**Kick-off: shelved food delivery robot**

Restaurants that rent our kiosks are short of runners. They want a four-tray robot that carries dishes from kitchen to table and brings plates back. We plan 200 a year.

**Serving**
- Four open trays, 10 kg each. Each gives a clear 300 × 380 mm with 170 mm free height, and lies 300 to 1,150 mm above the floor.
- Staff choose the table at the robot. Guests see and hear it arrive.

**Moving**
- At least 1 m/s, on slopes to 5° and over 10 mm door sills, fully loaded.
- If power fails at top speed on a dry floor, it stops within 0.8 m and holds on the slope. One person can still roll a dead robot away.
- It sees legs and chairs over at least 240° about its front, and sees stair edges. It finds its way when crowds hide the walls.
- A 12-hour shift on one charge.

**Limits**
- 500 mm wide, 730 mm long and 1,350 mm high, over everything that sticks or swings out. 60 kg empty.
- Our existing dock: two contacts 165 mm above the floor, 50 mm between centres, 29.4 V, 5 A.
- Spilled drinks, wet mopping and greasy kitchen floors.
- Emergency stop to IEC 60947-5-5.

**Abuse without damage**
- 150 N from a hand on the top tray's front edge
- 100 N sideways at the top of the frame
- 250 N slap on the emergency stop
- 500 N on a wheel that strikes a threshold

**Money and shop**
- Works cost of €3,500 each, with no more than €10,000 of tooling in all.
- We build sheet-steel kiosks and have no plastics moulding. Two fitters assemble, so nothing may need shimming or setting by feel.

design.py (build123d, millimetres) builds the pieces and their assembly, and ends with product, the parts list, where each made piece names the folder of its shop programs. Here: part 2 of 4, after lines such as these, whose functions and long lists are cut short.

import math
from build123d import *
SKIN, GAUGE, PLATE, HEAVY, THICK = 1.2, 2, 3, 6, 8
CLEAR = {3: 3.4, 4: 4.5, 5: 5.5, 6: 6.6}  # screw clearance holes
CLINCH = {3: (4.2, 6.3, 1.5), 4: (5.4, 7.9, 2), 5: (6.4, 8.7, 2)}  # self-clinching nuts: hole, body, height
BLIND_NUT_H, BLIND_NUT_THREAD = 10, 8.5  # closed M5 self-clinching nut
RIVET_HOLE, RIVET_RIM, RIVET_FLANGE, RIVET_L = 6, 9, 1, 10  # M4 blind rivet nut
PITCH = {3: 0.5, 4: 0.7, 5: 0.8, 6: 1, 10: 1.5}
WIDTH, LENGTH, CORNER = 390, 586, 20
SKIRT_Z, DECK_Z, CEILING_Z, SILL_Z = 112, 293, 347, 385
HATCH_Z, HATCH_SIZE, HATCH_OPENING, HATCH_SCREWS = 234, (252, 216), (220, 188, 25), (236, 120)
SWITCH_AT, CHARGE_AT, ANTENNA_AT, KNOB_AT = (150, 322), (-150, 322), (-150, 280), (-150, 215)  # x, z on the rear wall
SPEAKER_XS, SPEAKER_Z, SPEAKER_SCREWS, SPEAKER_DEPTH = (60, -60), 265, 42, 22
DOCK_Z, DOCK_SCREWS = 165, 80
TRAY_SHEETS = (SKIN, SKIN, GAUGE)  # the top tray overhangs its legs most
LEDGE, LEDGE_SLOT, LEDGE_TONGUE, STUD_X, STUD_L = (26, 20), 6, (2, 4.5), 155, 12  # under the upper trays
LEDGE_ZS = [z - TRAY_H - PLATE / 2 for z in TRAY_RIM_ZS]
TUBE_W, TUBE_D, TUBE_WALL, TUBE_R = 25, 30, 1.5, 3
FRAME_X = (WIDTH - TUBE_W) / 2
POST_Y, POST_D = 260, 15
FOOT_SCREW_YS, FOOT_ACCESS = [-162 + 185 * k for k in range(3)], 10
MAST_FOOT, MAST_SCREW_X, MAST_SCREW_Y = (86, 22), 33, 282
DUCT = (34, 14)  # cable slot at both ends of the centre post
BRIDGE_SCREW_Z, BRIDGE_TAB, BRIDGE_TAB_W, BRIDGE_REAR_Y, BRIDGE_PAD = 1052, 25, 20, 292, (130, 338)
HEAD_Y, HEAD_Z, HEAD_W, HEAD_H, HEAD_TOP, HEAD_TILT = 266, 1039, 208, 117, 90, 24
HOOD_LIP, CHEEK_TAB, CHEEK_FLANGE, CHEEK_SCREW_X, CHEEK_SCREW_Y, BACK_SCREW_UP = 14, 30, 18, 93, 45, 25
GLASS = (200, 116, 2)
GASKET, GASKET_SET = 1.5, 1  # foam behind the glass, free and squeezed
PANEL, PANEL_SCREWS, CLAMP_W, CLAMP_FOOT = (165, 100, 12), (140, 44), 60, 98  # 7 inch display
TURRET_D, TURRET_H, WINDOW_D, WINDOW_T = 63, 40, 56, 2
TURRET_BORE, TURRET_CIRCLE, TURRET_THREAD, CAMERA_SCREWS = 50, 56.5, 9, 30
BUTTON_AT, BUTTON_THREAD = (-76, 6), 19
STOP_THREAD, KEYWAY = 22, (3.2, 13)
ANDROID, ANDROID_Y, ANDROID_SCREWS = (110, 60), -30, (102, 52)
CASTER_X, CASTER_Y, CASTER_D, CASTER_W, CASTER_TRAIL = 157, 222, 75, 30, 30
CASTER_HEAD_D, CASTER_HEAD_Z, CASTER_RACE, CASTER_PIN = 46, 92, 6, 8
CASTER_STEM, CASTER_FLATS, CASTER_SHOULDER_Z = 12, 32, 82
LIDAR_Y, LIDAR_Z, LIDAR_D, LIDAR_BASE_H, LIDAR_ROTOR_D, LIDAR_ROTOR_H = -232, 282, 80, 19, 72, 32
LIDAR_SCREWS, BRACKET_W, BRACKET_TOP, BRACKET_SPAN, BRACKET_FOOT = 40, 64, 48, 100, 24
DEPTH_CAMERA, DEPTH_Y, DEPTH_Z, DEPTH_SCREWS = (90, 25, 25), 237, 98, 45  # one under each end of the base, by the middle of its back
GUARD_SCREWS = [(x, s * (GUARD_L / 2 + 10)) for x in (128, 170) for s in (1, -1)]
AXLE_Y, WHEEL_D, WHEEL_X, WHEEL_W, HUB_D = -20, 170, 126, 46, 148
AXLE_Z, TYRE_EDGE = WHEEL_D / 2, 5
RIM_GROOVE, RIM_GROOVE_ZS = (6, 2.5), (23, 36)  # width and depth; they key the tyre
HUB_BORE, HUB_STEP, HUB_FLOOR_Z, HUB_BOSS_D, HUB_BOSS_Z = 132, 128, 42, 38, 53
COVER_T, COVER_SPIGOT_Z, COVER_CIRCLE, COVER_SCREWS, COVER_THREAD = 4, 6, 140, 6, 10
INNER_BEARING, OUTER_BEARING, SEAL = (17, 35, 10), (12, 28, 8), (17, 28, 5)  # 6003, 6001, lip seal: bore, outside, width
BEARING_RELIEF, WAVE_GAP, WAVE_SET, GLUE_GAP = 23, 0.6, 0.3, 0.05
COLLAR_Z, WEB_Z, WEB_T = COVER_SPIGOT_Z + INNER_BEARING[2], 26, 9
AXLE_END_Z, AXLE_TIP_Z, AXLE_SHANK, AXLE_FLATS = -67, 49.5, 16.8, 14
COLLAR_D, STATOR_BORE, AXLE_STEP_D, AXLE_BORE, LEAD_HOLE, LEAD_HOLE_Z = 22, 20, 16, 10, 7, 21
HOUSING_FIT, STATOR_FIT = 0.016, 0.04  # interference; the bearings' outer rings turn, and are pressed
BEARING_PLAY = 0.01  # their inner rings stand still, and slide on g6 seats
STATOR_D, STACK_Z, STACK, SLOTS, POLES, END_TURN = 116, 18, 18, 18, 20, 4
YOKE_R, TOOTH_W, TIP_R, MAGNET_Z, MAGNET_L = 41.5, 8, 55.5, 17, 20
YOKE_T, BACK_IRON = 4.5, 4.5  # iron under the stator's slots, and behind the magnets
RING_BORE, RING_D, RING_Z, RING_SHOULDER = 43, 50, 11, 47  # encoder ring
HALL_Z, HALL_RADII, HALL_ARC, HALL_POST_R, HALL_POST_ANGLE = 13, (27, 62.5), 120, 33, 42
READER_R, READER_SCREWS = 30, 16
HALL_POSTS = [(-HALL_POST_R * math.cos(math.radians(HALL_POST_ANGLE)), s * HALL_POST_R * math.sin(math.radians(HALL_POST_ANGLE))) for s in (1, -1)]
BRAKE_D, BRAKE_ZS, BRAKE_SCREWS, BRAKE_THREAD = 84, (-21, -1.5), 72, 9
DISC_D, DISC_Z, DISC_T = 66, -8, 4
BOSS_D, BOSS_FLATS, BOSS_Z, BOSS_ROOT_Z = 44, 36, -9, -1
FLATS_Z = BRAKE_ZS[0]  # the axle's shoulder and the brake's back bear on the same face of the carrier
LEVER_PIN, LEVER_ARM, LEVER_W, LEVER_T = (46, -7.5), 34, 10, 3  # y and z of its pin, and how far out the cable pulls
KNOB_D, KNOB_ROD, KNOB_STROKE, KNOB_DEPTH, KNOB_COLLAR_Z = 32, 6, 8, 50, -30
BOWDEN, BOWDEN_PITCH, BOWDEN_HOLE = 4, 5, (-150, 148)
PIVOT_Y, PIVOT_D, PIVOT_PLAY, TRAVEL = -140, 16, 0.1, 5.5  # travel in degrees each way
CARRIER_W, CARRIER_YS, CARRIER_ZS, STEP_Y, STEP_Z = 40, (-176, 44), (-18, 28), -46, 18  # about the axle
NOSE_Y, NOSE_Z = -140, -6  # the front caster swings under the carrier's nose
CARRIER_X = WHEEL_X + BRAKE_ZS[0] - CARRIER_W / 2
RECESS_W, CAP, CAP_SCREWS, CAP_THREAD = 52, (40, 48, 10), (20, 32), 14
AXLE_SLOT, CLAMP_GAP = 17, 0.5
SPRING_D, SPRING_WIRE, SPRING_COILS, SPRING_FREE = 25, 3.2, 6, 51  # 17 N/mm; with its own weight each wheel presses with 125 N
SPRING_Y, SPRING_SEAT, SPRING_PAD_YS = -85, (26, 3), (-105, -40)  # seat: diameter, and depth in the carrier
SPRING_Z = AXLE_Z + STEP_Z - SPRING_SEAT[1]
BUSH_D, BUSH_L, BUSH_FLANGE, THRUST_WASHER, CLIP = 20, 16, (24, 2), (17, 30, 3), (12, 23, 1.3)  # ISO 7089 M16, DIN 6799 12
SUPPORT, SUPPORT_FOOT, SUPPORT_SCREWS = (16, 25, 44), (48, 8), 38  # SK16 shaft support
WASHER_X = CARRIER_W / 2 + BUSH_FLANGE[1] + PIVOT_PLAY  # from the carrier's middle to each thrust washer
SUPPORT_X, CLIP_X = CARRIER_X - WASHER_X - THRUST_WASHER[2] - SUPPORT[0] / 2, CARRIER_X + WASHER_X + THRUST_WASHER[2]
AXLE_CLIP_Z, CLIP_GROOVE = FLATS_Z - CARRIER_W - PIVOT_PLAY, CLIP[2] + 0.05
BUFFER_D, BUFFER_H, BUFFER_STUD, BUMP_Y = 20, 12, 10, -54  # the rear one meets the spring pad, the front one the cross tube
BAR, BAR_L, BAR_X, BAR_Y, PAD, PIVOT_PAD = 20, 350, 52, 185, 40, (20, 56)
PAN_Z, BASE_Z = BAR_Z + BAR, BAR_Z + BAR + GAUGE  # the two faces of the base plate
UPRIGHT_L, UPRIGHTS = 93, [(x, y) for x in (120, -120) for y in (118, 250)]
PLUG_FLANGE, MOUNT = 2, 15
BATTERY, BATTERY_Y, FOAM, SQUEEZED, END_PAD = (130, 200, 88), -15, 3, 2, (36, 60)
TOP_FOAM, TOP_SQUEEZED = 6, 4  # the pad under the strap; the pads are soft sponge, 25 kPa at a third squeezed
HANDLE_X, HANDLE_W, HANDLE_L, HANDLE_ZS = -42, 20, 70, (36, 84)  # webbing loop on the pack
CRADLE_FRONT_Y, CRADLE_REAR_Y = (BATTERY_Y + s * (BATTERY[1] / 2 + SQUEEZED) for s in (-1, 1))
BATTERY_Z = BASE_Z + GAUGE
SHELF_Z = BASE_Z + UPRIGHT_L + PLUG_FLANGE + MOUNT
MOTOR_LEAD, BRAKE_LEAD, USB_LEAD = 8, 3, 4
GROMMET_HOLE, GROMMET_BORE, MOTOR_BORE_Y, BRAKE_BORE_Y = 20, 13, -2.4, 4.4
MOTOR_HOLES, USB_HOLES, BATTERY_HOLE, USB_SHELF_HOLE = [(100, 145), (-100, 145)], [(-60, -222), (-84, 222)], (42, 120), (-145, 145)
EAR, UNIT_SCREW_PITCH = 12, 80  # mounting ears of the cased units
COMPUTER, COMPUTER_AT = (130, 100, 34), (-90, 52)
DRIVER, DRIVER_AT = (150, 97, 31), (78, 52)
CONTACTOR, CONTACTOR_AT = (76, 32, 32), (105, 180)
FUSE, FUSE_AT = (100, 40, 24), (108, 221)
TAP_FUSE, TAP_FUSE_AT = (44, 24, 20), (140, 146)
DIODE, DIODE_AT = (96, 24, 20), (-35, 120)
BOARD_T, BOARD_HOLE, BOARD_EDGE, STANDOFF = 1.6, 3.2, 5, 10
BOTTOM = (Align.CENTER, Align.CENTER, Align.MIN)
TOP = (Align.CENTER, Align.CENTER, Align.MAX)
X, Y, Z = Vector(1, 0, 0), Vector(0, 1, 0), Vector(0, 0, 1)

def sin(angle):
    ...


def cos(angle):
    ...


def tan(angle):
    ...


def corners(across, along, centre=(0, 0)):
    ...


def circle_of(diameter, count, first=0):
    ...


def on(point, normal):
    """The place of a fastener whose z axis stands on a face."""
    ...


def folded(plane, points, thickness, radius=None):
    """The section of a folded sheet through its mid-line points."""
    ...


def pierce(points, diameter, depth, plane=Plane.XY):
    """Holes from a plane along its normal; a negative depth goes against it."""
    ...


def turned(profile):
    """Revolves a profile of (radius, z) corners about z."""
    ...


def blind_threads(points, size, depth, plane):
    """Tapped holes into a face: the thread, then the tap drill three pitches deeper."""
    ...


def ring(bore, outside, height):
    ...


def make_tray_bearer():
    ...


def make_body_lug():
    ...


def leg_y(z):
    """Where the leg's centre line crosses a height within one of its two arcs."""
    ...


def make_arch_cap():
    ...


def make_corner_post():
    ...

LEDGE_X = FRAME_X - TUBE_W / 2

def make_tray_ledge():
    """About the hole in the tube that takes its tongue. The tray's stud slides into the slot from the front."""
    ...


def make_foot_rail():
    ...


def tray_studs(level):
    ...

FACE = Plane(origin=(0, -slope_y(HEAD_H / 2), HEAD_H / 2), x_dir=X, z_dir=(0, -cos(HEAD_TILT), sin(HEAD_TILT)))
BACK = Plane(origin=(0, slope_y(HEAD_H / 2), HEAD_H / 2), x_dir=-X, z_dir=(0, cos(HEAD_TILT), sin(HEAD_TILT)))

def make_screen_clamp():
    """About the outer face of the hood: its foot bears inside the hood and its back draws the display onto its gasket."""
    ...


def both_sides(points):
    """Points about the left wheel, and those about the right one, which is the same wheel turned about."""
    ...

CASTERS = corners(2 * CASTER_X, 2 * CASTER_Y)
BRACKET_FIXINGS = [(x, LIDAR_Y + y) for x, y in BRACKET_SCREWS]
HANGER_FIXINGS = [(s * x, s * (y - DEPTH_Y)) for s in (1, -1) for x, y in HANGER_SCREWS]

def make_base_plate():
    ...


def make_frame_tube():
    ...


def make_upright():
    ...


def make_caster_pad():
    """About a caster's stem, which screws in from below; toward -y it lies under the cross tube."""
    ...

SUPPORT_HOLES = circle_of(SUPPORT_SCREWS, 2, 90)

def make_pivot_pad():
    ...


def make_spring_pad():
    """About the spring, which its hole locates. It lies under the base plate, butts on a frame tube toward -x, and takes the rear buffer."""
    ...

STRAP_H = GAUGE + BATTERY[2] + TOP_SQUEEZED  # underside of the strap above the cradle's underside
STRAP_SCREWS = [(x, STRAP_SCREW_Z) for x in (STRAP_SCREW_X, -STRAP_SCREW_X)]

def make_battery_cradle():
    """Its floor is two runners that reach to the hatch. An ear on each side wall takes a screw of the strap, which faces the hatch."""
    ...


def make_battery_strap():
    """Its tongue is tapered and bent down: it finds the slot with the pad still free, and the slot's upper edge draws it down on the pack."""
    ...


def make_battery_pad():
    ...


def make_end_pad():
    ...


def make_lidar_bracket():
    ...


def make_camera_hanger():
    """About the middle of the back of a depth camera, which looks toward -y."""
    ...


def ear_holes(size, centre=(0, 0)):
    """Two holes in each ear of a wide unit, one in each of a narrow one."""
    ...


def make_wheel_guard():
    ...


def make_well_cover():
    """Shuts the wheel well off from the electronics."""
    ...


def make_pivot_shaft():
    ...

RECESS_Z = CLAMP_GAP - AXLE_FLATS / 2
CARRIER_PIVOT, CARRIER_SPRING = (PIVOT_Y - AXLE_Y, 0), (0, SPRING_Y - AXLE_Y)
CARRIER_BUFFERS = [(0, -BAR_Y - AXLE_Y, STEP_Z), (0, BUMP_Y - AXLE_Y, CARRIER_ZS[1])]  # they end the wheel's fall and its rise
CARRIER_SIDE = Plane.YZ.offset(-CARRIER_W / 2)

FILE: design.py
def make_carrier():
    """About the axle, and the same on both sides. The cap presses the axle's upper flat on the floor of the slot; the axle's shoulder and its clip lie on the two sides."""
    (front, rear), (low, high) = CARRIER_YS, CARRIER_ZS
    with BuildPart() as carrier:
        with BuildSketch(CARRIER_SIDE):
            Polygon((front, NOSE_Z), (NOSE_Y, NOSE_Z), (NOSE_Y, low), (rear, low), (rear, high), (STEP_Y, high), (STEP_Y, STEP_Z), (front, STEP_Z), align=None)
        extrude(amount=CARRIER_W)
        with Locations((0, 0, RECESS_Z)):
            Box(CARRIER_W, RECESS_W, high - low, align=TOP, mode=Mode.SUBTRACT)
        with Locations((0, 0, AXLE_FLATS / 2)):
            Box(CARRIER_W, AXLE_SLOT, high - low, align=TOP, mode=Mode.SUBTRACT)
        pierce([CARRIER_PIVOT], BUSH_D, CARRIER_W, CARRIER_SIDE)
        chamfer(carrier.edges().filter_by(GeomType.CIRCLE), 0.5)
        pierce(circle_of(BRAKE_SCREWS, 2), CLEAR[5], CARRIER_W, CARRIER_SIDE)
        pierce([CARRIER_SPRING], SPRING_SEAT[0], -SPRING_SEAT[1], Plane.XY.offset(STEP_Z))
        blind_threads(corners(*CAP_SCREWS), 6, CAP_THREAD, Plane(origin=(0, 0, RECESS_Z), x_dir=X, z_dir=-Z))
        for x, y, z in CARRIER_BUFFERS:
            blind_threads([(x, y)], 6, CAP_THREAD, Plane.XY.offset(z))
    return carrier.part


def make_wheel_spring():
    """A coil spring with closed ends, at its fitted length."""
    return ring(SPRING_D - 2 * SPRING_WIRE, SPRING_D, PAN_Z - SPRING_Z)


def make_axle_cap():
    with BuildPart() as cap:
        Box(*CAP, align=BOTTOM)
        pierce(corners(*CAP_SCREWS), CLEAR[6], CAP[2])
    return cap.part


# ---------------------------------------------------------------- hub motor


def axle_profile():
    """(radius, z) from the inner end to the tip, with a lead-in at each seat."""
    shank, seat, collar, step = AXLE_SHANK / 2, (INNER_BEARING[0] - BEARING_PLAY) / 2, COLLAR_D / 2, AXLE_STEP_D / 2
    stator, tip, c = (STATOR_BORE + STATOR_FIT) / 2, (OUTER_BEARING[0] - BEARING_PLAY) / 2, 0.5
    return [(shank - c, AXLE_END_Z), (shank, AXLE_END_Z + c), (shank, FLATS_Z), (seat, FLATS_Z + c), (seat, COLLAR_Z), (collar, COLLAR_Z), (collar, WEB_Z), (stator, WEB_Z),
            (stator, WEB_Z + WEB_T - c), (stator - c, WEB_Z + WEB_T), (step, WEB_Z + WEB_T), (step, HUB_FLOOR_Z - WAVE_GAP), (tip, HUB_FLOOR_Z - WAVE_GAP), (tip, AXLE_TIP_Z - c), (tip - c, AXLE_TIP_Z)]


def make_axle():
    """The phase wires leave its bore by one end of the cross hole, and the signal wires by the other."""
    with BuildPart() as axle:
        turned([(AXLE_BORE / 2, AXLE_END_Z + tan(60)), (AXLE_BORE / 2 + 1, AXLE_END_Z), *axle_profile(), (0, AXLE_TIP_Z), (0, WEB_Z), (AXLE_BORE / 2, WEB_Z)])
        with Locations(*[(s * (AXLE_FLATS + AXLE_SHANK) / 2, 0, AXLE_END_Z) for s in (1, -1)]):
            Box(AXLE_SHANK, AXLE_SHANK, FLATS_Z - AXLE_END_Z, align=BOTTOM, mode=Mode.SUBTRACT)
        with Locations((0, 0, AXLE_CLIP_Z - CLIP_GROOVE)):
            add(ring(CLIP[0], COLLAR_D, CLIP_GROOVE), mode=Mode.SUBTRACT)
        pierce([(0, LEAD_HOLE_Z)], LEAD_HOLE, COLLAR_D, Plane.XZ.offset(-COLLAR_D / 2))
    return axle.part


def shell_inside():
    bore, seat, c = HUB_BORE / 2, (OUTER_BEARING[1] - HOUSING_FIT) / 2, 0.5
    shoulder, floor = MAGNET_Z + MAGNET_L, HUB_FLOOR_Z + OUTER_BEARING[2]
    return [(bore + c, COVER_T), (bore, COVER_T + c), (bore, shoulder), (HUB_STEP / 2, shoulder), (HUB_STEP / 2, HUB_FLOOR_Z), (seat + c, HUB_FLOOR_Z), (seat, HUB_FLOOR_Z + c),
            (seat, floor), (BEARING_RELIEF / 2, floor), (BEARING_RELIEF / 2, floor + 1)]


def shell_outside():
    r, boss = HUB_D / 2, HUB_BOSS_D / 2
    return [(boss - 1, HUB_BOSS_Z), (boss, HUB_BOSS_Z - 1), (boss + 3, WHEEL_W), (r - 1, WHEEL_W), (r, WHEEL_W - 1), (r, COVER_T)]


def make_rim_grooves():
    with BuildPart() as grooves:
        with Locations(*[(0, 0, z - RIM_GROOVE[0] / 2) for z in RIM_GROOVE_ZS]):
            add(ring(HUB_D - 2 * RIM_GROOVE[1], HUB_D + 2, RIM_GROOVE[0]))
    return grooves.part


def make_hub_shell():
    with BuildPart() as shell:
        inside = shell_inside()
        turned([*inside, (0, inside[-1][1]), (0, HUB_BOSS_Z), *shell_outside()])
        add(make_rim_grooves(), mode=Mode.SUBTRACT)
        blind_threads(circle_of(COVER_CIRCLE, COVER_SCREWS), 4, COVER_THREAD, Plane(origin=(0, 0, COVER_T), x_dir=X, z_dir=-Z))
    return shell.part


def cover_outside():
    r, spigot, boss, c = HUB_D / 2, (HUB_BORE - 0.06) / 2, (RING_BORE - 0.04) / 2, 0.5
    return [(boss - c, COLLAR_Z), (boss, COLLAR_Z - c), (boss, RING_Z), (RING_SHOULDER / 2, RING_Z), (RING_SHOULDER / 2, COVER_SPIGOT_Z), (spigot - c, COVER_SPIGOT_Z),
            (spigot, COVER_SPIGOT_Z - c), (spigot, COVER_T), (r, COVER_T), (r, 0), (BOSS_D / 2, 0), (BOSS_D / 2, BOSS_Z + 2 * c), (BOSS_D / 2 - 2 * c, BOSS_Z)]


def cover_inside():
    seat, seal, c = (INNER_BEARING[1] - HOUSING_FIT) / 2, SEAL[1] / 2, 0.5
    return [(seat + c, COLLAR_Z), (seat, COLLAR_Z - c), (seat, COVER_SPIGOT_Z), (seal, COVER_SPIGOT_Z), (seal, BOSS_Z + c), (seal + c, BOSS_Z)]


def make_hub_cover():
    with BuildPart() as cover:
        turned([*cover_outside(), *reversed(cover_inside())])
        with BuildSketch(Plane.XY.offset(BOSS_Z)):
            Circle(BOSS_D)
            Rectangle(BOSS_FLATS, BOSS_FLATS, mode=Mode.SUBTRACT)
        extrude(amount=BOSS_ROOT_Z - BOSS_Z, mode=Mode.SUBTRACT)
        pierce(circle_of(COVER_CIRCLE, COVER_SCREWS), CLEAR[4], COVER_T)
    return cover.part


def make_tyre():
    """Oil-proof, non-marking rubber, vulcanised on the primed rim and into its grooves."""
    with BuildPart() as tyre:
        with Locations((0, 0, COVER_T)):
            Cylinder(WHEEL_D / 2, WHEEL_W - COVER_T, align=BOTTOM)
        fillet(tyre.edges().filter_by(GeomType.CIRCLE), TYRE_EDGE)
        pierce([(0, 0)], HUB_D, WHEEL_W)
        add(make_rim_grooves())
    return tyre.part


def make_hall_board():
    with BuildPart() as board:
        with BuildSketch():
            Circle(HALL_RADII[1])
            Circle(HALL_RADII[0], mode=Mode.SUBTRACT)
            Polygon((0, 0), *[(-HUB_D * cos(a), HUB_D * sin(a)) for a in (HALL_ARC / 2, 0, -HALL_ARC / 2)], align=None, mode=Mode.INTERSECT)
        extrude(amount=BOARD_T)
        pierce(HALL_POSTS, BOARD_HOLE, BOARD_T)
    return board.part


# ---------------------------------------------------------------- bought units

READER_HOLES = [(READER_R, s * READER_SCREWS / 2) for s in (1, -1)]


def make_stator_core():
    with BuildPart() as core:
        with BuildSketch(Plane.XY.offset(STACK_Z)):
            Circle(STATOR_D / 2)
            Circle(TIP_R, mode=Mode.SUBTRACT)
            with PolarLocations(TIP_R, SLOTS, 180 / SLOTS):
                Rectangle(8, 2.5, mode=Mode.SUBTRACT)
            with PolarLocations((YOKE_R + TIP_R) / 2, SLOTS):
                Rectangle(TIP_R - YOKE_R + 2, TOOTH_W)
            Circle(YOKE_R)
            Circle(YOKE_R - YOKE_T, mode=Mode.SUBTRACT)
        extrude(amount=STACK)
        with Locations((0, 0, WEB_Z)):
            Cylinder(YOKE_R - 1, WEB_T, align=BOTTOM)
            with Locations(*HALL_POSTS):
                Cylinder(3.5, WEB_Z - HALL_Z, align=TOP)
        pierce([(0, 0)], STATOR_BORE, WHEEL_W)
        chamfer([edge for edge in core.edges() if edge.is_closed and edge.radius == STATOR_BORE / 2], 0.4)
        pierce(HALL_POSTS, 3, 8, Plane.XY.offset(HALL_Z))
        pierce(READER_HOLES, 3, WEB_T, Plane.XY.offset(WEB_Z))
    return core.part


def make_stator_coil():
    """One tooth's winding."""
    with BuildPart() as coil:
        with BuildSketch(Plane.YZ.offset(YOKE_R + 0.5)):
            with Locations((0, STACK_Z + STACK / 2)):
                RectangleRounded(TOOTH_W + 6, STACK + 2 * END_TURN, 4)
                Rectangle(TOOTH_W, STACK, mode=Mode.SUBTRACT)
        extrude(amount=TIP_R - YOKE_R - 1.5)
    return coil.part


def make_stator_winding():
    with BuildPart() as winding:
        with PolarLocations(0, SLOTS):
            add(make_stator_coil())
        with Locations((0, 0, STACK_Z + STACK + 1)):
            add(ring(2 * YOKE_R - 3, 2 * YOKE_R + 3, 3))  # star point and links
    return winding.part


def make_magnet_ring():
    with BuildPart() as rotor:
        with BuildSketch():
            Circle(HUB_BORE / 2 - GLUE_GAP)
            Circle(HUB_BORE / 2 - BACK_IRON, mode=Mode.SUBTRACT)
            with PolarLocations(STATOR_D / 2 + 0.5, POLES):
                Rectangle(4, 15, align=(Align.MIN, Align.CENTER))
        extrude(amount=MAGNET_L)
        chamfer([edge for edge in rotor.edges() if edge.is_closed], 0.4)
    return rotor.part


def eased(part, size):
    """A ring with the lead-ins of its round edges."""
    with BuildPart() as result:
        add(part)
        faces = result.faces().sort_by(Axis.Z)
        chamfer([edge for face in (faces[0], faces[-1]) for edge in face.edges() if edge.is_closed], size)
    return result.part


def make_bearing_inner(size, land):
    with BuildPart() as inner:
        add(eased(ring(size[0], land, size[2]), 0.3))
        with Locations((0, 0, size[2] / 2 - 2.05)):
            add(ring(land - 1.6, size[1], 4.1), mode=Mode.SUBTRACT)  # raceway
    return inner.part


def make_bearing_outer(size, land):
    """With the balls and seals, which stand back from the faces."""
    r, lip, w = size[1] / 2, size[1] / 2 - (land - size[0]) / 2, size[2]
    with BuildPart() as outer:
        turned([(lip, 0), (r - 0.3, 0), (r, 0.3), (r, w - 0.3), (r - 0.3, w), (lip, w), (lip, w - 0.3), (land / 2 + 0.05, w - 0.3), (land / 2 + 0.05, 0.3), (lip, 0.3)])
        with Locations((0, 0, w / 2 - 2)):
            add(ring(land - 1.5, land + 1, 4))  # the balls, where they reach into the inner ring
    return outer.part


def make_lip_seal():
    """As sold: its lip is under, and its rubber case over, the nominal size."""
    bore, r, w = SEAL[0] / 2 - 0.2, SEAL[1] / 2 + 0.1, SEAL[2]
    with BuildPart() as seal:
        turned([(bore + 1, 0), (r, 0), (r, w), (r - 1.5, w), (r - 1.5, 1.5), (bore + 2, 1.5), (bore + 2, w - 1), (bore, w - 1), (bore, w - 2)])
    return seal.part


def make_encoder_ring():
    return eased(ring(RING_BORE, RING_D, COLLAR_Z - RING_Z), 0.3)


def make_encoder_head():
    with BuildPart() as head:
        with Locations((READER_R, 0, WEB_Z)):
            Box(2 * (READER_R - RING_D / 2 - 0.5), READER_SCREWS + 7, 2, align=TOP)
            Box(2 * (READER_R - RING_D / 2 - 0.5), READER_SCREWS - 7, WEB_Z - RING_Z, align=TOP)
        pierce(READER_HOLES, CLEAR[3], WEB_Z)
    return head.part


def make_wave_washer():
    """Drawn flat, and as high as its waves stand before they are pressed"""
    return ring(OUTER_BEARING[0] + 0.2, AXLE_STEP_D + 1, WAVE_GAP + WAVE_SET)


def make_brake_body():
    """Coil, springs and armature, and beyond the disc the friction plate on its three pillars. A fork carries the release lever, and an arm takes the cable's sheath."""
    face, plate = DISC_Z - 0.1, DISC_Z + DISC_T + 0.1
    with BuildPart() as body:
        bore, r, c = INNER_BEARING[0] / 2 + 0.05, BRAKE_D / 2, 0.5
        turned([(bore, BRAKE_ZS[0]), (r - c, BRAKE_ZS[0]), (r, BRAKE_ZS[0] + c), (r, face), (BOSS_D / 2 + 1, face), (BOSS_D / 2 + 1, BOSS_Z - 1), (bore + c, BOSS_Z - 1), (bore, BOSS_Z - 1 - c)])
        with Locations(*[(x, y, face) for x, y in circle_of((BRAKE_D + DISC_D) / 2 + 1, 3)]):
            Cylinder(3.5, plate - face, align=BOTTOM)
        with Locations((0, 0, plate)):
            add(ring(BOSS_D + 4, BRAKE_D, BRAKE_ZS[1] - plate))
        pierce(circle_of(BRAKE_SCREWS, 2, 90), 5, BRAKE_THREAD, Plane.XY.offset(BRAKE_ZS[0]))
        (pin_y, pin_z), root, wide = LEVER_PIN, r - 2, LEVER_W + 2 * LEVER_T
        with Locations((0, root, BRAKE_ZS[0])):
            Box(wide, pin_y + LEVER_ARM + 6 - root, LEVER_T, align=(Align.CENTER, Align.MIN, Align.MIN))
            with Locations(*[(s * (wide - LEVER_T + 0.1) / 2, 0) for s in (1, -1)]):
                Box(LEVER_T - 0.1, pin_y + 4 - root, pin_z + 3 - BRAKE_ZS[0], align=(Align.CENTER, Align.MIN, Align.MIN))
        with Locations(Location((0, pin_y, pin_z), (0, 90, 0))):
            Cylinder(LEVER_T / 2, wide)
        pierce([(0, pin_y + LEVER_ARM)], BOWDEN, LEVER_T, Plane.XY.offset(BRAKE_ZS[0]))
    return body.part


def make_brake_lever():
    """About its pin. Pulled toward the brake's back, it lifts the armature off the disc; the brake's springs return it."""
    with BuildPart() as lever:
        Box(LEVER_W, LEVER_ARM + 4, LEVER_T, align=(Align.CENTER, Align.MIN, Align.CENTER))
        Cylinder(LEVER_T, LEVER_W, rotation=(0, 90, 0))
        Cylinder(LEVER_T / 2 + 0.05, LEVER_W, rotation=(0, 90, 0), mode=Mode.SUBTRACT)
    return lever.part


def make_release_guide():
    """The sheaths end in its floor, and it holds the switch that the knob's collar works."""
    rod, step, floor = KNOB_ROD / 2 + 0.05, KNOB_COLLAR_Z + 4 + KNOB_STROKE, 3 - KNOB_DEPTH
    with BuildPart() as guide:
        turned([(rod, 4), (10, 4), (11, 3), (11, 0), (8, 0), (8, -12), (7, -12), (7, -KNOB_DEPTH), (0, -KNOB_DEPTH), (0, floor), (5.5, floor), (5.5, step), (rod, step)])
        pierce(circle_of(BOWDEN_PITCH, 2), BOWDEN, 3, Plane.XY.offset(-KNOB_DEPTH))
    return guide.part


def make_release_knob():
    """It locks where it is pulled to, until the button in its middle is pressed."""
    rod, r = KNOB_ROD / 2, KNOB_D / 2
    with BuildPart() as knob:
        turned([(0, KNOB_COLLAR_Z), (5.4, KNOB_COLLAR_Z), (5.4, KNOB_COLLAR_Z + 4), (rod, KNOB_COLLAR_Z + 4), (rod, 4), (7, 4), (7, 16), (r, 19), (r, 25), (r - 3, 28), (5, 28), (5, 31), (0, 31)])
    return knob.part


def make_brake_disc():
    with BuildPart() as disc:
        with BuildSketch(Plane.XY.offset(DISC_Z)):
            Circle(DISC_D / 2)
            RectangleRounded(BOSS_FLATS + 0.08, BOSS_FLATS + 0.08, 4, mode=Mode.SUBTRACT)
        extrude(amount=DISC_T)
        chamfer(disc.faces().sort_by(Axis.Z)[-1].inner_wires()[0].edges(), 0.5)
    return disc.part


def make_guide_bush():
    """Its flange lies on z = 0."""
    bore, r, (rim, t), c = (PIVOT_D + 0.05) / 2, (BUSH_D + 0.04) / 2, BUSH_FLANGE, 0.4
    with BuildPart() as bush:
        turned([(bore + c, t - BUSH_L), (r - c, t - BUSH_L), (r, t - BUSH_L + c), (r, 0), (rim / 2, 0), (rim / 2, t), (bore + c, t), (bore, t - c), (bore, t - BUSH_L + c)])
    return bush.part


def make_shaft_support():
    """Foot up, about the shaft; its own screw draws the slit shut."""
    foot = SKIRT_Z - AXLE_Z
    screw_z = (foot - SUPPORT[2] - PIVOT_D / 2) / 2
    with BuildPart() as support:
        with Locations((0, 0, foot)):
            Box(*SUPPORT, align=TOP)
            Box(SUPPORT[0], *SUPPORT_FOOT, align=TOP)
        pierce([(0, 0)], PIVOT_D, SUPPORT[0], Plane.YZ.offset(-SUPPORT[0] / 2))
        chamfer(support.edges().filter_by(GeomType.CIRCLE), 0.5)
        Box(SUPPORT[0], 1.5, SUPPORT[2], align=TOP, mode=Mode.SUBTRACT)
        pierce([(0, screw_z)], 7.5, -4, Plane.XZ.offset(4 - SUPPORT[1] / 2))
        with Locations(on((0, SUPPORT[1] / 2 - 4, screw_z), Y)):
            add(make_screw(4, 20, button=False))
        pierce(SUPPORT_HOLES, CLEAR[5], foot)
    return support.part


def make_buffer():
    with BuildPart() as buffer:
        Cylinder(BUFFER_D / 2, BUFFER_H, align=BOTTOM)
        Cylinder(3, BUFFER_STUD, align=TOP)
    return buffer.part


def make_lead_sleeve():
    """Lines the axle's cross hole; z runs outward from the axis."""
    bore, r, top = LEAD_HOLE / 2 - 0.6, LEAD_HOLE / 2 + 0.05, COLLAR_D / 2
    with BuildPart() as sleeve:
        turned([(bore, AXLE_BORE / 2), (r, AXLE_BORE / 2), (r, top), (r + 0.6, top), (r + 0.6, top + 1), (bore, top + 1)])
    return sleeve.part


def make_lead_gland():
    """Shuts the axle's bore round the motor lead, and takes its pull."""
    bore, r = MOTOR_LEAD / 2, AXLE_BORE / 2 + 0.25
    with BuildPart() as gland:
        turned([(bore, -2), (r + 2, -2), (r + 2, 0), (r, 0), (r, 8), (r - 0.6, 9), (bore, 9)])
    return gland.part


def make_caster_stem():
    with BuildPart() as stem:
        with BuildSketch(Plane.XY.offset(SKIRT_Z)):
            RegularPolygon(CASTER_FLATS / 2, 6, major_radius=False)
        extrude(amount=-CASTER_RACE)
        with Locations((0, 0, SKIRT_Z)):
            Cylinder(5, CASTER_STEM, align=BOTTOM)
            Cylinder(6, SKIRT_Z - CASTER_HEAD_Z, align=TOP)
        with Locations((0, 0, CASTER_HEAD_Z)):
            Cylinder(12, 3, align=TOP)
    return stem.part


def make_caster_fork():
    """The wheel lies toward -y of the swivel."""
    r, axle, top = CASTER_HEAD_D / 2, (-CASTER_TRAIL, CASTER_D / 2), SKIRT_Z - CASTER_RACE - 0.1
    with BuildPart() as fork:
        with BuildSketch(Plane.XY.offset(top)):
            Circle(r)
            Rectangle(CASTER_HEAD_D - 4, CASTER_TRAIL + 10, align=(Align.CENTER, Align.MAX))
        extrude(amount=-top)
        with BuildSketch(Plane.YZ) as side:
            Polygon((r, top), (-r, top), (axle[0] - 10, CASTER_SHOULDER_Z), (axle[0] - 10, axle[1] - 10), (axle[0] + 12, axle[1] - 10), (r, CASTER_HEAD_Z - 30), align=None)
            fillet(side.vertices().group_by(Axis.Y)[0], 9)
        extrude(amount=r, both=True, mode=Mode.INTERSECT)
        with BuildSketch(Plane.XY.offset(CASTER_HEAD_Z + 0.1)):
            Circle(r - 2.5)
            Rectangle(CASTER_HEAD_D - 9, CASTER_D, align=(Align.CENTER, Align.MAX))
        extrude(amount=-top, mode=Mode.SUBTRACT)
        with Locations(Location((0, *axle), (0, 90, 0))):
            Cylinder(CASTER_PIN / 2, CASTER_HEAD_D - 4)
            with Locations((0, 0, r - 1), (0, 0, 1 - r)):
                Cylinder(6, 2)
        pierce([(0, 0)], 12.1, SKIRT_Z, Plane.XY.offset(CASTER_HEAD_Z))
    return fork.part


def make_caster_wheel():
    with BuildPart() as wheel:
        Cylinder(CASTER_D / 2, CASTER_W)
        fillet(wheel.edges().filter_by(GeomType.CIRCLE), 11)
        with Locations((0, 0, CASTER_W / 2), (0, 0, -CASTER_W / 2)):
            Cylinder(24, 4, mode=Mode.SUBTRACT)
        Cylinder(10, CASTER_HEAD_D - 9.4)
        Cylinder(CASTER_PIN / 2 + 0.05, CASTER_HEAD_D, mode=Mode.SUBTRACT)
    return wheel.part


def make_lidar_base():
    with BuildPart() as base:
        Cylinder(LIDAR_D / 2, LIDAR_BASE_H, align=BOTTOM)
        chamfer(base.edges().sort_by(Axis.Z)[-1], 3)
        Cylinder(10, LIDAR_BASE_H + 12, align=BOTTOM)
        pierce(corners(LIDAR_SCREWS, LIDAR_SCREWS), 3, 6)
        Box(11, 6, 4, align=BOTTOM, mode=Mode.SUBTRACT)  # socket
    return base.part


def make_lidar_rotor():
    with BuildPart() as rotor:
        Cylinder(LIDAR_ROTOR_D / 2, LIDAR_ROTOR_H, align=BOTTOM)
        fillet(rotor.edges().sort_by(Axis.Z)[-1], 4)
        pierce([(0, 0)], 20.1, 12)
        pierce([(-12, LIDAR_ROTOR_H / 2), (12, LIDAR_ROTOR_H / 2)], 12, LIDAR_ROTOR_D, Plane.XZ.offset(LIDAR_ROTOR_D / 2 - 6))  # laser and receiver
    return rotor.part


def make_depth_camera():
    """It looks along z."""
    with BuildPart() as camera:
        with BuildSketch():
            SlotOverall(*DEPTH_CAMERA[:2])
        extrude(amount=DEPTH_CAMERA[2])
        pierce([(-30, 0), (0, 0), (30, 0)], 9, -1, Plane.XY.offset(DEPTH_CAMERA[2]))  # two lenses and the projector
        pierce(circle_of(DEPTH_SCREWS, 2), 3, 6)
        Box(9, 4, 4, align=BOTTOM, mode=Mode.SUBTRACT)  # socket
    return camera.part


BATTERY_SOCKET = (BATTERY_HOLE[0], BATTERY[1] / 2 + 8, 50)


def make_battery():
    """Its pull loop faces the hatch. The webbing runs on round the pack under the sleeve; only what stands out is drawn"""
    root, tip = BATTERY[1] / 2, BATTERY[1] / 2 + HANDLE_L
    with BuildPart() as pack:
        with BuildSketch():
            RectangleRounded(*BATTERY[:2], 6)
        extrude(amount=BATTERY[2])
        with Locations(BATTERY_SOCKET):
            Box(16, 8, 9, align=(Align.CENTER, Align.MAX, Align.CENTER))  # XT60 socket
        loop = [(root, HANDLE_ZS[0]), (tip, HANDLE_ZS[0]), (tip, HANDLE_ZS[1]), (root, HANDLE_ZS[1])]
        extrude(folded(Plane.YZ.offset(HANDLE_X), loop, 1.5, 20), amount=HANDLE_W / 2, both=True)
    return pack.part


COMPUTER_PLUGS = {"power": (42, 42), "control": (14, 42), "head": (-14, 42), "antenna": (-42, 42), "lidar": (40, -42), "front": (12, -42), "rear": (-42, -42)}
DRIVER_PLUGS = {"power": (52, 38), "left": (26, 38), "right": (0, 38), "enable": (-26, 38), "can": (-52, 38)}
SOCKET_H = 6


def unit(size, sockets, fins=0):
    """A cased unit with a mounting ear at each end, cooling fins, and keyed sockets on top."""
    length = size[0] - 2 * EAR
    with BuildPart() as case:
        Box(*size[:2], GAUGE, align=BOTTOM)
        Box(length, *size[1:], align=BOTTOM)
        if fins:
            with Locations((0, 0, size[2])):
                with GridLocations((length - 10) / fins, 1, fins, 1):
                    Box(4, size[1] - 44, 8, align=TOP, mode=Mode.SUBTRACT)
        with Locations(*[(x, y, size[2]) for x, y in sockets.values()]):
            Box(16, 10, SOCKET_H, align=BOTTOM)
        pierce(ear_holes(size), CLEAR[4], GAUGE)
    return case.part


def make_computer():
    return unit(COMPUTER, COMPUTER_PLUGS, 12)


def make_servo_driver():
    return unit(DRIVER, DRIVER_PLUGS, 14)


CONTACTOR_PLUGS = {"in": (17, 9), "out": (10, -9), "coil": (-17, 9)}
FUSE_PLUGS = {"in": (0, -12), "drive": (28, -12), "minus": (-28, -12), "logic": (28, 12), "charge": (-28, 12)}
TAP_FUSE_PLUGS = {"in": (0, 6), "out": (0, -6)}
DIODE_PLUGS = {"sense": (-27, 0), "socket": (-9, 0), "dock": (9, 0), "out": (27, 0)}


def make_contactor():
    return unit(CONTACTOR, CONTACTOR_PLUGS)


def make_fuse_block():
    return unit(FUSE, FUSE_PLUGS)


def make_tap_fuse():
    return unit(TAP_FUSE, TAP_FUSE_PLUGS)


def make_charge_diode():
    return unit(DIODE, DIODE_PLUGS)


def make_touchscreen():
    with BuildPart() as screen:
        with BuildSketch():
            RectangleRounded(*GLASS[:2], 2)
        extrude(amount=GLASS[2])
        Box(*PANEL, align=TOP)
        pierce(corners(*PANEL_SCREWS), 3, 7, Plane.XY.offset(-PANEL[2]))
        with Locations((0, 0, -PANEL[2])):
            Box(20, 8, 3, align=TOP)  # socket
    return screen.part


ANDROID_PLUGS = {"power": (-30, 18), "network": (30, 18), "screen": (0, 18), "camera": (-40, -2), "sound": (40, -2)}


def make_android_board():
    with BuildPart() as board:
        Box(*ANDROID, BOARD_T, align=BOTTOM)
        with Locations((0, -8, BOARD_T)):
            Box(30, 26, 7, align=BOTTOM)  # heat sink
        with Locations(*[(x, y, BOARD_T) for x, y in ANDROID_PLUGS.values()]):
            Box(14, 8, SOCKET_H, align=BOTTOM)
        pierce(corners(*ANDROID_SCREWS), BOARD_HOLE, BOARD_T)
    return board.part

def make_ceiling_camera():
    with BuildPart() as camera:
        Cylinder(22, 30, align=BOTTOM)
        Cylinder(7, TURRET_H - WINDOW_T - 1, align=BOTTOM)  # lens
        with PolarLocations(16, 8):
            Cylinder(2.5, 35, align=BOTTOM)  # infrared lamps
        pierce(circle_of(CAMERA_SCREWS, 2), 3, 7)
    return camera.part


def make_start_button():
    r = BUTTON_THREAD / 2
    with BuildPart() as button:
        turned([(0, 1.2), (r - 2, 1.2), (r - 2, 1.5), (r + 0.5, 1.5), (r + 1.5, 0.5), (r + 1.5, 0), (r, 0), (r, -14), (r - 2, -14), (r - 2, -26), (0, -26)])
    return button.part


PANEL_BODY = 32  # depth of the stop button and main switch behind their panels


def make_stop_button():
    r = STOP_THREAD / 2
    with BuildPart() as button:
        turned([(0, 22), (12, 21), (19, 17), (20, 12), (9, 11), (9, 6), (15, 5), (15, 0), (r, 0), (r, -14), (r - 1, -14), (r - 1, -PANEL_BODY), (0, -PANEL_BODY)])
    return button.part


def make_main_switch():
    r = STOP_THREAD / 2
    with BuildPart() as switch:
        turned([(0, 7), (12, 7), (14, 5), (14, 0), (r, 0), (r, -14), (r - 1, -14), (r - 1, -PANEL_BODY), (0, -PANEL_BODY)])
        Box(5, 20, 16, align=BOTTOM)
        Box(KEYWAY[1] - 0.4, KEYWAY[0] - 0.4, 1, align=(Align.MIN, Align.CENTER, Align.MAX))
    return switch.part


def make_charge_socket():
    with BuildPart() as socket:
        turned([(0, -4), (6, -4), (6, 5), (7.5, 5), (7.5, 2), (10, 2), (10, 0), (8, 0), (8, -12), (6, -12), (6, -16), (0, -16)])
    return socket.part


def make_antenna():
    with BuildPart() as antenna:
        turned([(0, 12), (12, 11), (17, 6), (18, 0), (8, 0), (8, -12), (0, -12)])
    return antenna.part


def make_speaker():
    with BuildPart() as speaker:
        with BuildSketch():
            RectangleRounded(SPEAKER_SCREWS + 10, SPEAKER_SCREWS + 10, 5)
        extrude(amount=4)
        turned([(0, 4), (23, 4), (14, 13), (14, SPEAKER_DEPTH), (0, SPEAKER_DEPTH)])
        Cone(21, 8, 8, align=BOTTOM, mode=Mode.SUBTRACT)
        pierce(corners(SPEAKER_SCREWS, SPEAKER_SCREWS), 3, 4)
    return speaker.part


def make_dock_contacts():
    with BuildPart() as block:
        Box(DOCK_SCREWS + 20, 30, 11, align=TOP)
        with Locations((25, 0, 0), (-25, 0, 0)):
            Box(30, 18, 13, align=TOP)
        pierce(circle_of(DOCK_SCREWS, 2), 4, -9)
    return block.part


def make_tube_plug():
    with BuildPart() as plug:
        Box(BAR, BAR, PLUG_FLANGE, align=BOTTOM)
        with BuildSketch():
            RectangleRounded(BAR - 2 * TUBE_WALL + 0.04, BAR - 2 * TUBE_WALL + 0.04, TUBE_R - TUBE_WALL)
        extrude(amount=-18)  # its barbed ribs are drawn as one face, pressed flat
        pierce([(0, 0)], 5, -14, Plane.XY.offset(PLUG_FLANGE))
    return plug.part


def make_rail_plug():
    """Seals a key hole of the foot rail: its neck is over the hole's size, and its barb draws the head down."""
    neck, low = FOOT_ACCESS / 2 + 0.55, -TUBE_WALL - 3
    with BuildPart() as plug:
        turned([(0, low), (neck - 1, low), (neck + 0.25, -TUBE_WALL - 0.5), (neck + 0.25, -TUBE_WALL), (neck, -TUBE_WALL), (neck, 0), (neck + 0.7, 0), (neck + 0.2, 0.8), (0, 0.8)])
    return plug.part


def make_rubber_mount():
    with BuildPart() as mount:
        Cylinder(MOUNT / 2, MOUNT, align=BOTTOM)
        Cylinder(2.5, 10, align=TOP)
        pierce([(0, 0)], 5, -8, Plane.XY.offset(MOUNT))
    return mount.part


def make_duct_grommet():
    with BuildPart() as grommet:
        with BuildSketch():
            RectangleRounded(DUCT[0] + 4, DUCT[1] + 4, 5)
        extrude(amount=1.5)
        with BuildSketch():
            RectangleRounded(DUCT[0] + 0.4, DUCT[1] + 0.4, 3.2)
        extrude(amount=-GAUGE - PLATE)
        with BuildSketch():
            RectangleRounded(DUCT[0] - 2, DUCT[1] - 2, 2)
        extrude(amount=GAUGE + PLATE, both=True, mode=Mode.SUBTRACT)
    return grommet.part


def make_grommet(*bores):
    """Each bore is a diameter and its offset along y. Slit, so that the plug passes the bare hole first; drawn closed"""
    r, neck = GROMMET_HOLE / 2 + 2, GROMMET_HOLE / 2
    with BuildPart() as grommet:
        turned([(0, -2), (neck, -2), (neck + 0.8, -0.5), (neck + 0.8, 0), (neck, 0), (neck, GAUGE), (r, GAUGE), (r, GAUGE + 2), (0, GAUGE + 2)])
        for diameter, y in bores:
            pierce([(0, y)], diameter, GAUGE + 4, Plane.XY.offset(-2))
    return grommet.part


# ---------------------------------------------------------------- fasteners


def make_screw(size, length, button=True):
    """ISO 7380 button head, or ISO 4762 cap head."""
    d, h, key = ({3: (5.7, 1.65, 2), 4: (7.6, 2.2, 2.5), 5: (9.5, 2.75, 3), 6: (10.5, 3.3, 4)} if button else {4: (7, 4, 3), 5: (8.5, 5, 4), 6: (10, 6, 5)})[size]
    head = [(d / 2, 0.15 * h), (0.45 * d, 0.4 * h), (0.28 * d, h)] if button else [(d / 2, 0.9 * h), (0.45 * d, h)]
    with BuildPart() as screw:
        turned([(0, -length), (0.4 * size, -length), (size / 2, 0.1 * size - length), (size / 2, 0), (d / 2, 0), *head, (0, h)])
        with BuildSketch(Plane.XY.offset(h)):
            RegularPolygon(key / 2, 6, major_radius=False)
        extrude(amount=-0.6 * h, mode=Mode.SUBTRACT)
    return screw.part


def make_nut(size, flats, height):
    with BuildPart() as nut:
        with BuildSketch():
            RegularPolygon(flats / 2, 6, major_radius=False)
        extrude(amount=height)
        pierce([(0, 0)], size, height)
    return nut.part


def make_clinch_nut(size):
    shank, body, height = CLINCH[size]
    with BuildPart() as nut:
        turned([(size / 2, -0.9), (shank / 2, -0.9), (shank / 2, 0), (body / 2, 0), (body / 2, height), (size / 2, height)])
    return nut.part


def make_blind_nut():
    """Closed at its end, so that nothing drains through the sill."""
    shank, body, _ = CLINCH[5]
    with BuildPart() as nut:
        turned([(2.5, -0.9), (shank / 2, -0.9), (shank / 2, 0), (body / 2, 0), (body / 2, BLIND_NUT_H), (0, BLIND_NUT_H), (0, BLIND_NUT_THREAD), (2.5, BLIND_NUT_THREAD)])
    return nut.part


def make_flange_nut():
    with BuildPart() as nut:
        add(make_nut(4, 7, 4.5))
        add(ring(4, 10, 0.8))
    return nut.part


def make_stud():
    with BuildPart() as stud:
        turned([(0, 0), (2, 0), (2, STUD_L - 0.5), (1.5, STUD_L), (0, STUD_L)])
    return stud.part


def make_clip():
    groove, outside, thickness = CLIP
    with BuildPart() as clip:
        add(ring(groove, outside, thickness))
        Box(outside, 0.85 * groove, thickness, align=(Align.MIN, Align.CENTER, Align.MIN), mode=Mode.SUBTRACT)
    return clip.part


def make_rivet_nut():
    """The bulge that it sets behind the wall is left out"""
    bore, body, rim = 2, RIVET_HOLE / 2, RIVET_RIM / 2
    with BuildPart() as nut:
        turned([(bore, -RIVET_L), (body, -RIVET_L), (body, 0), (rim, 0), (rim, RIVET_FLANGE), (bore, RIVET_FLANGE)])
    return nut.part


def make_standoff():
    return ring(3, CLINCH[3][0], STANDOFF)


# ---------------------------------------------------------------- places

UNITS = [Location((0, AXLE_Y, 0), (0, 0, turn)) for turn in (0, 180)]  # left and right wheel
HUBS = [unit_place * Location((WHEEL_X, 0, AXLE_Z), (0, 90, 0)) for unit_place in UNITS]
BRAKES = [place * Rot(0, 0, turn) for place, turn in zip(HUBS, (0, 180))]  # both levers point to the rear
CARRIERS = [Pos(s * CARRIER_X, AXLE_Y, AXLE_Z) for s in (1, -1)]
CARRIER_FACES = [on((s * CARRIER_X, PIVOT_Y, AXLE_Z), way * X) for s in (1, -1) for way in (-s, s)]  # along the pivot, inward and outward
EYES = [Rot(0, 0, turn) * Pos(0, -DEPTH_Y, DEPTH_Z) for turn in (0, 180)]  # front and rear depth camera
FORKS = [Location((x, y, 0), (0, 0, 180 if y > 0 else 0)) for x, y in CASTERS]
HEAD = Pos(0, HEAD_Y, HEAD_Z)
HATCH = Location(Plane(origin=(0, LENGTH / 2 + SKIN, HATCH_Z), x_dir=X, z_dir=-Y))
UNDER = Rot(180, 0, 0)
LEDGES = [Location((s * LEDGE_X, y, z), (0, 90 - 90 * s, 0)) for z in LEDGE_ZS for s in (1, -1) for y in (leg_y(z), POST_Y)]
STUDS = [(Pos(x, y, z + PLATE / 2), sheet) for level, (z, sheet) in enumerate(zip(LEDGE_ZS, TRAY_SHEETS)) for x, y in tray_studs(level)]
BRIDGE_FIXINGS = [on((s * LEDGE_X, POST_Y, BRIDGE_SCREW_Z), -s * X) for s in (1, -1)]
SILL_FIXINGS = [(s * FRAME_X, y) for s in (1, -1) for y in FOOT_SCREW_YS] + [(s * MAST_SCREW_X, MAST_SCREW_Y) for s in (1, -1)]
CHEEK_FIXINGS = [place for s in (1, -1) for place in (
    HEAD * Pos(s * CHEEK_SCREW_X, CHEEK_SCREW_Y, 0) * UNDER, HEAD * BACK.location * Pos(-s * CHEEK_SCREW_X, BACK_SCREW_UP, 0))]
REAR_PANEL = [Location(Plane(origin=(x, LENGTH / 2, z), x_dir=X, z_dir=Y)) for x, z in (SWITCH_AT, CHARGE_AT, ANTENNA_AT, KNOB_AT)]
START, STOP, SCREEN = HEAD * Pos(*BUTTON_AT, HEAD_H), HEAD * BACK.location, HEAD * FACE.location * Pos(0, 0, GASKET_SET)
BEHIND = Pos(0, 0, -SKIN) * UNDER  # from a panel's outer face to its inner one
BOARD_Z = SHELF_Z + STANDOFF


def spot(place, *point):
    return tuple(round(v, 2) for v in (place * Pos(*point)).position)


def copies(name, first, last=None):
    return [f"{name}-{k}" for k in range(first, (last or first) + 1)]


def share(name, count, k):
    """The k-th set of count copies."""
    return copies(name, k * count + 1, (k + 1) * count)


def put(names, way=None, travel=40):
    names = [names] if isinstance(names, str) else names
    return {"put": names, "from": list(way), "travel": travel} if way else {"put": names}


def led(names, *moves):
    """A step whose way out is several straight moves, one after the other."""
    return {**put(names), "path": [list(sum(moves[:k + 1], Vector())) for k in range(len(moves))]}


def poured(name):
    return {**put(name), "in_place": "poured"}


def group(name, *steps):
    return {"group": name, "steps": list(steps)}


def tapped(size, points, start, end, pitch=None):
    return [{"male": False, "d": size, "pitch": pitch or PITCH[size], "from": [x, y, start], "to": [x, y, end]} for x, y in points]


def threaded(size, start, end, pitch=None):
    return [{"male": True, "d": size, "pitch": pitch or PITCH[size], "from": [0, 0, start], "to": [0, 0, end]}]


def made(name, material, finish, **more):
    return {name: {"folder": name.lower().replace(" ", "_"), "material": material, "finish": finish, **more}}


def bought(name, what, finish=None, grams=None, **more):
    return {name: {"bought": what, **({"finish": finish} if finish else {}), **({"grams": grams} if grams else {}), **more}}


def lead(d, points, finish="black rubber", bodies=()):
    """A cable through points of the frame; bodies names those of its first points that ride on something else."""
    path = [Vector(p) for p in points]
    ways = [(b - a).normalized() for a, b in zip(path, path[1:])]
    ways = [ways[0], *[(a + b).normalized() for a, b in zip(ways, ways[1:])], ways[-1]]
    riders = [*bodies, *["frame"] * len(path)]
    return {"d": d, "finish": finish, "through": [[body, [round(v, 2) for v in p], [round(v, 3) for v in w]] for body, p, w in zip(riders, path, ways)]}


def above(point, rise):
    return (point[0], point[1], point[2] + rise)


def hoop(start, end, top):
    """A half loop between two upright sockets."""
    a, b = Vector(start), Vector(end)
    foot = max(a.Z, b.Z) + 2
    arc = [a + (b - a) * ((1 - cos(angle)) / 2) for angle in (45, 90, 135)]
    return [start, (a.X, a.Y, foot), *[(p.X, p.Y, foot + (top - foot) * sin(angle)) for p, angle in zip(arc, (45, 90, 135))], (b.X, b.Y, foot), end]


def socket(at, plugs, name, z):
    return (at[0] + plugs[name][0], at[1] + plugs[name][1], z)


if __name__ == "__main__":
    m3x6, m3x8, m4x8, m4x12, m5x8, m6x20 = (make_screw(*size) for size in ((3, 6), (3, 8), (4, 8), (4, 12), (5, 8), (6, 20)))
    cap4x12, cap5x10, cap5x12, cap5x14, cap5x45 = (make_screw(*size, button=False) for size in ((4, 12), (5, 10), (5, 12), (5, 14), (5, 45)))
    clinch4, blind_nut, rivet_nut, standoff, stud, flange_nut = make_clinch_nut(4), make_blind_nut(), make_rivet_nut(), make_standoff(), make_stud(), make_flange_nut()
    thrust_washer, clip, sealing_washer, wave_washer = ring(*THRUST_WASHER), make_clip(), ring(4.3, 9, 0.8), make_wave_washer()
    nut16, nut19, nut22 = make_nut(16, 19, 3), make_nut(BUTTON_THREAD, 22, 3), make_nut(STOP_THREAD, 26, 4)
    frame_tube, upright, caster_pad, pivot_pad, plug, mount = make_frame_tube(), make_upright(), make_caster_pad(), make_pivot_pad(), make_tube_plug(), make_rubber_mount()
    corner_post, arch_cap, ledge, duct_grommet = make_corner_post(), make_arch_cap(), make_tray_ledge(), make_duct_grommet()
    spring, spring_pad, support, buffer = make_wheel_spring(), make_spring_pad(), make_shaft_support(), make_buffer()
    brake_body, brake_disc, brake_lever = make_brake_body(), make_brake_disc(), make_brake_lever()
    carrier, bush, cap, guard = make_carrier(), make_guide_bush(), make_axle_cap(), make_wheel_guard()
    axle, hub_shell, hub_cover, tyre, hall_board = make_axle(), make_hub_shell(), make_hub_cover(), make_tyre(), make_hall_board()
    core, winding, magnets, seal, code_ring, reader = make_stator_core(), make_stator_winding(), make_magnet_ring(), make_lip_seal(), make_encoder_ring(), make_encoder_head()
    cover_inner, cover_outer = make_bearing_inner(INNER_BEARING, 22.8), make_bearing_outer(INNER_BEARING, 22.8)
    shell_inner, shell_outer = make_bearing_inner(OUTER_BEARING, 17.1), make_bearing_outer(OUTER_BEARING, 17.1)
    lead_sleeve, gland, well_cover, end_pad = make_lead_sleeve(), make_lead_gland(), make_well_cover(), make_end_pad()
    stem, fork, caster_wheel = make_caster_stem(), make_caster_fork(), make_caster_wheel()
    bearer, lug, foot_rail, rail_plug, speaker = make_tray_bearer(), make_body_lug(), make_foot_rail(), make_rail_plug(), make_speaker()
    base_grommet, usb_grommet, shelf_grommet = make_grommet((MOTOR_LEAD, MOTOR_BORE_Y), (BRAKE_LEAD, BRAKE_BORE_Y)), make_grommet((USB_LEAD, 0)), make_grommet((GROMMET_BORE, 0))
    screen_clamp, hanger, depth_camera = make_screen_clamp(), make_camera_hanger(), make_depth_camera()

    assembly = Compound(children=[
        Pos(0, 0, PAN_Z) * make_base_plate(),  # Base plate-1
        *[Location((x, 0, PAN_Z - BAR / 2), (90, 0, 0)) * frame_tube for x in (BAR_X, -BAR_X)],  # Frame tube
        *[Location((0, y, PAN_Z - BAR / 2), (0, 90, 0)) * frame_tube for y in (BAR_Y, -BAR_Y)],  # Frame tube
        *[Pos(x, y, BASE_Z) * upright for x, y in UPRIGHTS],  # Upright
        *[place * Location((0, 0, SKIRT_Z), (0, 0, 180)) * caster_pad for place in FORKS],  # Caster pad
        *[Pos(x, PIVOT_Y, SKIRT_Z) * pivot_pad for x in (SUPPORT_X, -SUPPORT_X)],  # Pivot pad
        *[Location((s * CARRIER_X, SPRING_Y, PAN_Z - HEAVY / 2), (0, 90 - 90 * s, 0)) * spring_pad for s in (1, -1)],  # Spring pad
        Pos(0, 0, BASE_Z) * make_battery_cradle(),  # Battery cradle-1
        *[on((x, CRADLE_REAR_Y - GAUGE, BASE_Z + z), -Y) * clinch4 for x, z in STRAP_SCREWS],  # Cradle nut
        Pos(0, BATTERY_Y, BASE_Z + STRAP_H - TOP_FOAM) * make_battery_pad(),  # Battery pad-1
        Pos(0, BATTERY_Y, BATTERY_Z) * make_battery(),  # Battery-1
        *[Location((0, BATTERY_Y + s * BATTERY[1] / 2, BATTERY_Z + BATTERY[2] / 2), (-90 * s, 0, 0)) * end_pad for s in (1, -1)],  # End pad
        Pos(0, 0, BASE_Z) * make_battery_strap(),  # Battery strap-1
        *[on((x, CRADLE_REAR_Y + GAUGE, BASE_Z + z), Y) * m4x8 for x, z in STRAP_SCREWS],  # Strap screw
        *[Pos(x, y, PAN_Z) * base_grommet for x, y in MOTOR_HOLES],  # Base grommet
        *[Pos(x, y, PAN_Z) * usb_grommet for x, y in USB_HOLES],  # Camera grommet
        Location((*BOWDEN_HOLE, PAN_Z), (0, 0, 90)) * make_grommet((BOWDEN, BOWDEN_PITCH / 2), (BOWDEN, -BOWDEN_PITCH / 2)),  # Release grommet-1
        on((0, PIVOT_Y, AXLE_Z), X) * make_pivot_shaft(),  # Pivot shaft-1
        *[Pos(x, PIVOT_Y, AXLE_Z) * support for x in (SUPPORT_X, -SUPPORT_X)],  # Shaft support
        *[Pos(x, PIVOT_Y + y, SKIRT_Z - SUPPORT_FOOT[1]) * UNDER * cap5x14 for x in (SUPPORT_X, -SUPPORT_X) for _, y in SUPPORT_HOLES],  # Support screw
        *[place * Pos(0, 0, WASHER_X) * thrust_washer for place in CARRIER_FACES],  # Thrust washer
        *[Location(Plane(origin=(s * CLIP_X, PIVOT_Y, AXLE_Z), x_dir=Z, z_dir=s * X)) * clip for s in (1, -1)],  # Pivot clip
        *[place * carrier for place in CARRIERS],  # Carrier
        *[place * Pos(0, 0, CARRIER_W / 2) * bush for place in CARRIER_FACES],  # Guide bush
        *[place * Pos(0, 0, -AXLE_FLATS / 2 - CAP[2]) * cap for place in CARRIERS],  # Axle cap
        *[place * Pos(x, y, -AXLE_FLATS / 2 - CAP[2]) * UNDER * m6x20 for place in CARRIERS for x, y in corners(*CAP_SCREWS)],  # Cap screw
        *[place * Pos(*seat) * buffer for place in CARRIERS for seat in CARRIER_BUFFERS],  # Buffer
        *[Pos(x, SPRING_Y, SPRING_Z) * spring for x in (CARRIER_X, -CARRIER_X)],  # Wheel spring
        *[place * brake_body for place in BRAKES],  # Brake body
        *[place * Pos(0, *LEVER_PIN) * brake_lever for place in BRAKES],  # Brake lever
        *[place * brake_disc for place in HUBS],  # Brake disc
        *[place * Pos(x, y, BRAKE_ZS[0] - CARRIER_W) * UNDER * cap5x45 for place in HUBS for x, y in circle_of(BRAKE_SCREWS, 2, 90)],  # Brake screw
        *[place * axle for place in HUBS],  # Axle
        *[place * Pos(0, 0, AXLE_CLIP_Z - CLIP[2]) * clip for place in HUBS],  # Axle clip
        *[place * Pos(0, 0, HUB_FLOOR_Z - WAVE_GAP) * wave_washer for place in HUBS],  # Wave washer
        *[place * on((0, 0, LEAD_HOLE_Z), s * Y) * lead_sleeve for place in HUBS for s in (1, -1)],  # Lead sleeve
        *[place * Pos(0, 0, AXLE_END_Z) * gland for place in HUBS],  # Lead gland
        *[place * core for place in HUBS],  # Stator core
        *[place * winding for place in HUBS],  # Stator winding
        *[place * Pos(0, 0, HALL_Z - BOARD_T) * hall_board for place in HUBS],  # Hall board
        *[place * Pos(x, y, HALL_Z - BOARD_T) * UNDER * m3x6 for place in HUBS for x, y in HALL_POSTS],  # Hall screw
        *[place * reader for place in HUBS],  # Encoder head
        *[place * Pos(x, y, WEB_Z - 2) * UNDER * m3x8 for place in HUBS for x, y in READER_HOLES],  # Encoder screw
        *[place * Pos(0, 0, COVER_SPIGOT_Z) * cover_inner for place in HUBS],  # Cover bearing inner
        *[place * Pos(0, 0, COVER_SPIGOT_Z) * cover_outer for place in HUBS],  # Cover bearing outer
        *[place * Pos(0, 0, HUB_FLOOR_Z) * shell_inner for place in HUBS],  # Shell bearing inner
        *[place * Pos(0, 0, HUB_FLOOR_Z) * shell_outer for place in HUBS],  # Shell bearing outer
        *[place * hub_shell for place in HUBS],  # Hub shell
        *[place * Pos(0, 0, MAGNET_Z) * magnets for place in HUBS],  # Magnet ring
        *[place * tyre for place in HUBS],  # Tyre
        *[place * hub_cover for place in HUBS],  # Hub cover
        *[place * Pos(0, 0, RING_Z) * code_ring for place in HUBS],  # Encoder ring
        *[place * Pos(0, 0, BOSS_Z) * seal for place in HUBS],  # Lip seal
        *[place * Pos(x, y, 0) * UNDER * m4x12 for place in HUBS for x, y in circle_of(COVER_CIRCLE, COVER_SCREWS)],  # Cover screw
        *[place * guard for place in UNITS],  # Wheel guard
        *[place * Pos(0, 0, BASE_Z) * well_cover for place in UNITS],  # Well cover
        *[Pos(x, y, BASE_Z + SKIN) * clinch4 for x, y in both_sides(GUARD_SCREWS)],  # Well nut
        *[Pos(x, y, PAN_Z - SKIN) * UNDER * m4x8 for x, y in both_sides(GUARD_SCREWS)],  # Guard screw
        *[place * stem for place in FORKS],  # Caster stem
        *[place * fork for place in FORKS],  # Caster fork
        *[place * Location((0, -CASTER_TRAIL, CASTER_D / 2), (0, 90, 0)) * caster_wheel for place in FORKS],  # Caster wheel
        *[place * hanger for place in EYES],  # Camera hanger
        *[place * Plane.XZ.location * depth_camera for place in EYES],  # Depth camera
        *[place * on((x, SKIN, 0), Y) * m3x6 for place in EYES for x, _ in circle_of(DEPTH_SCREWS, 2)],  # Sensor screw
        *[Pos(x, y, BASE_Z) * UNDER * stud for x, y in HANGER_FIXINGS],  # Hanger stud
        *[Pos(x, y, PAN_Z - SKIN) * UNDER * flange_nut for x, y in HANGER_FIXINGS],  # Hanger nut
        Pos(0, LIDAR_Y, BASE_Z) * make_lidar_bracket(),  # Lidar bracket-1
        *[Pos(x, y, BASE_Z + GAUGE) * clinch4 for x, y in BRACKET_FIXINGS],  # Bracket nut
        *[Pos(x, y, PAN_Z) * UNDER * m4x8 for x, y in BRACKET_FIXINGS],  # Bracket screw
        Pos(0, LIDAR_Y, LIDAR_Z) * make_lidar_base(),  # Lidar base-1
        Pos(0, LIDAR_Y, LIDAR_Z + LIDAR_BASE_H + 0.1) * make_lidar_rotor(),  # Lidar rotor-1
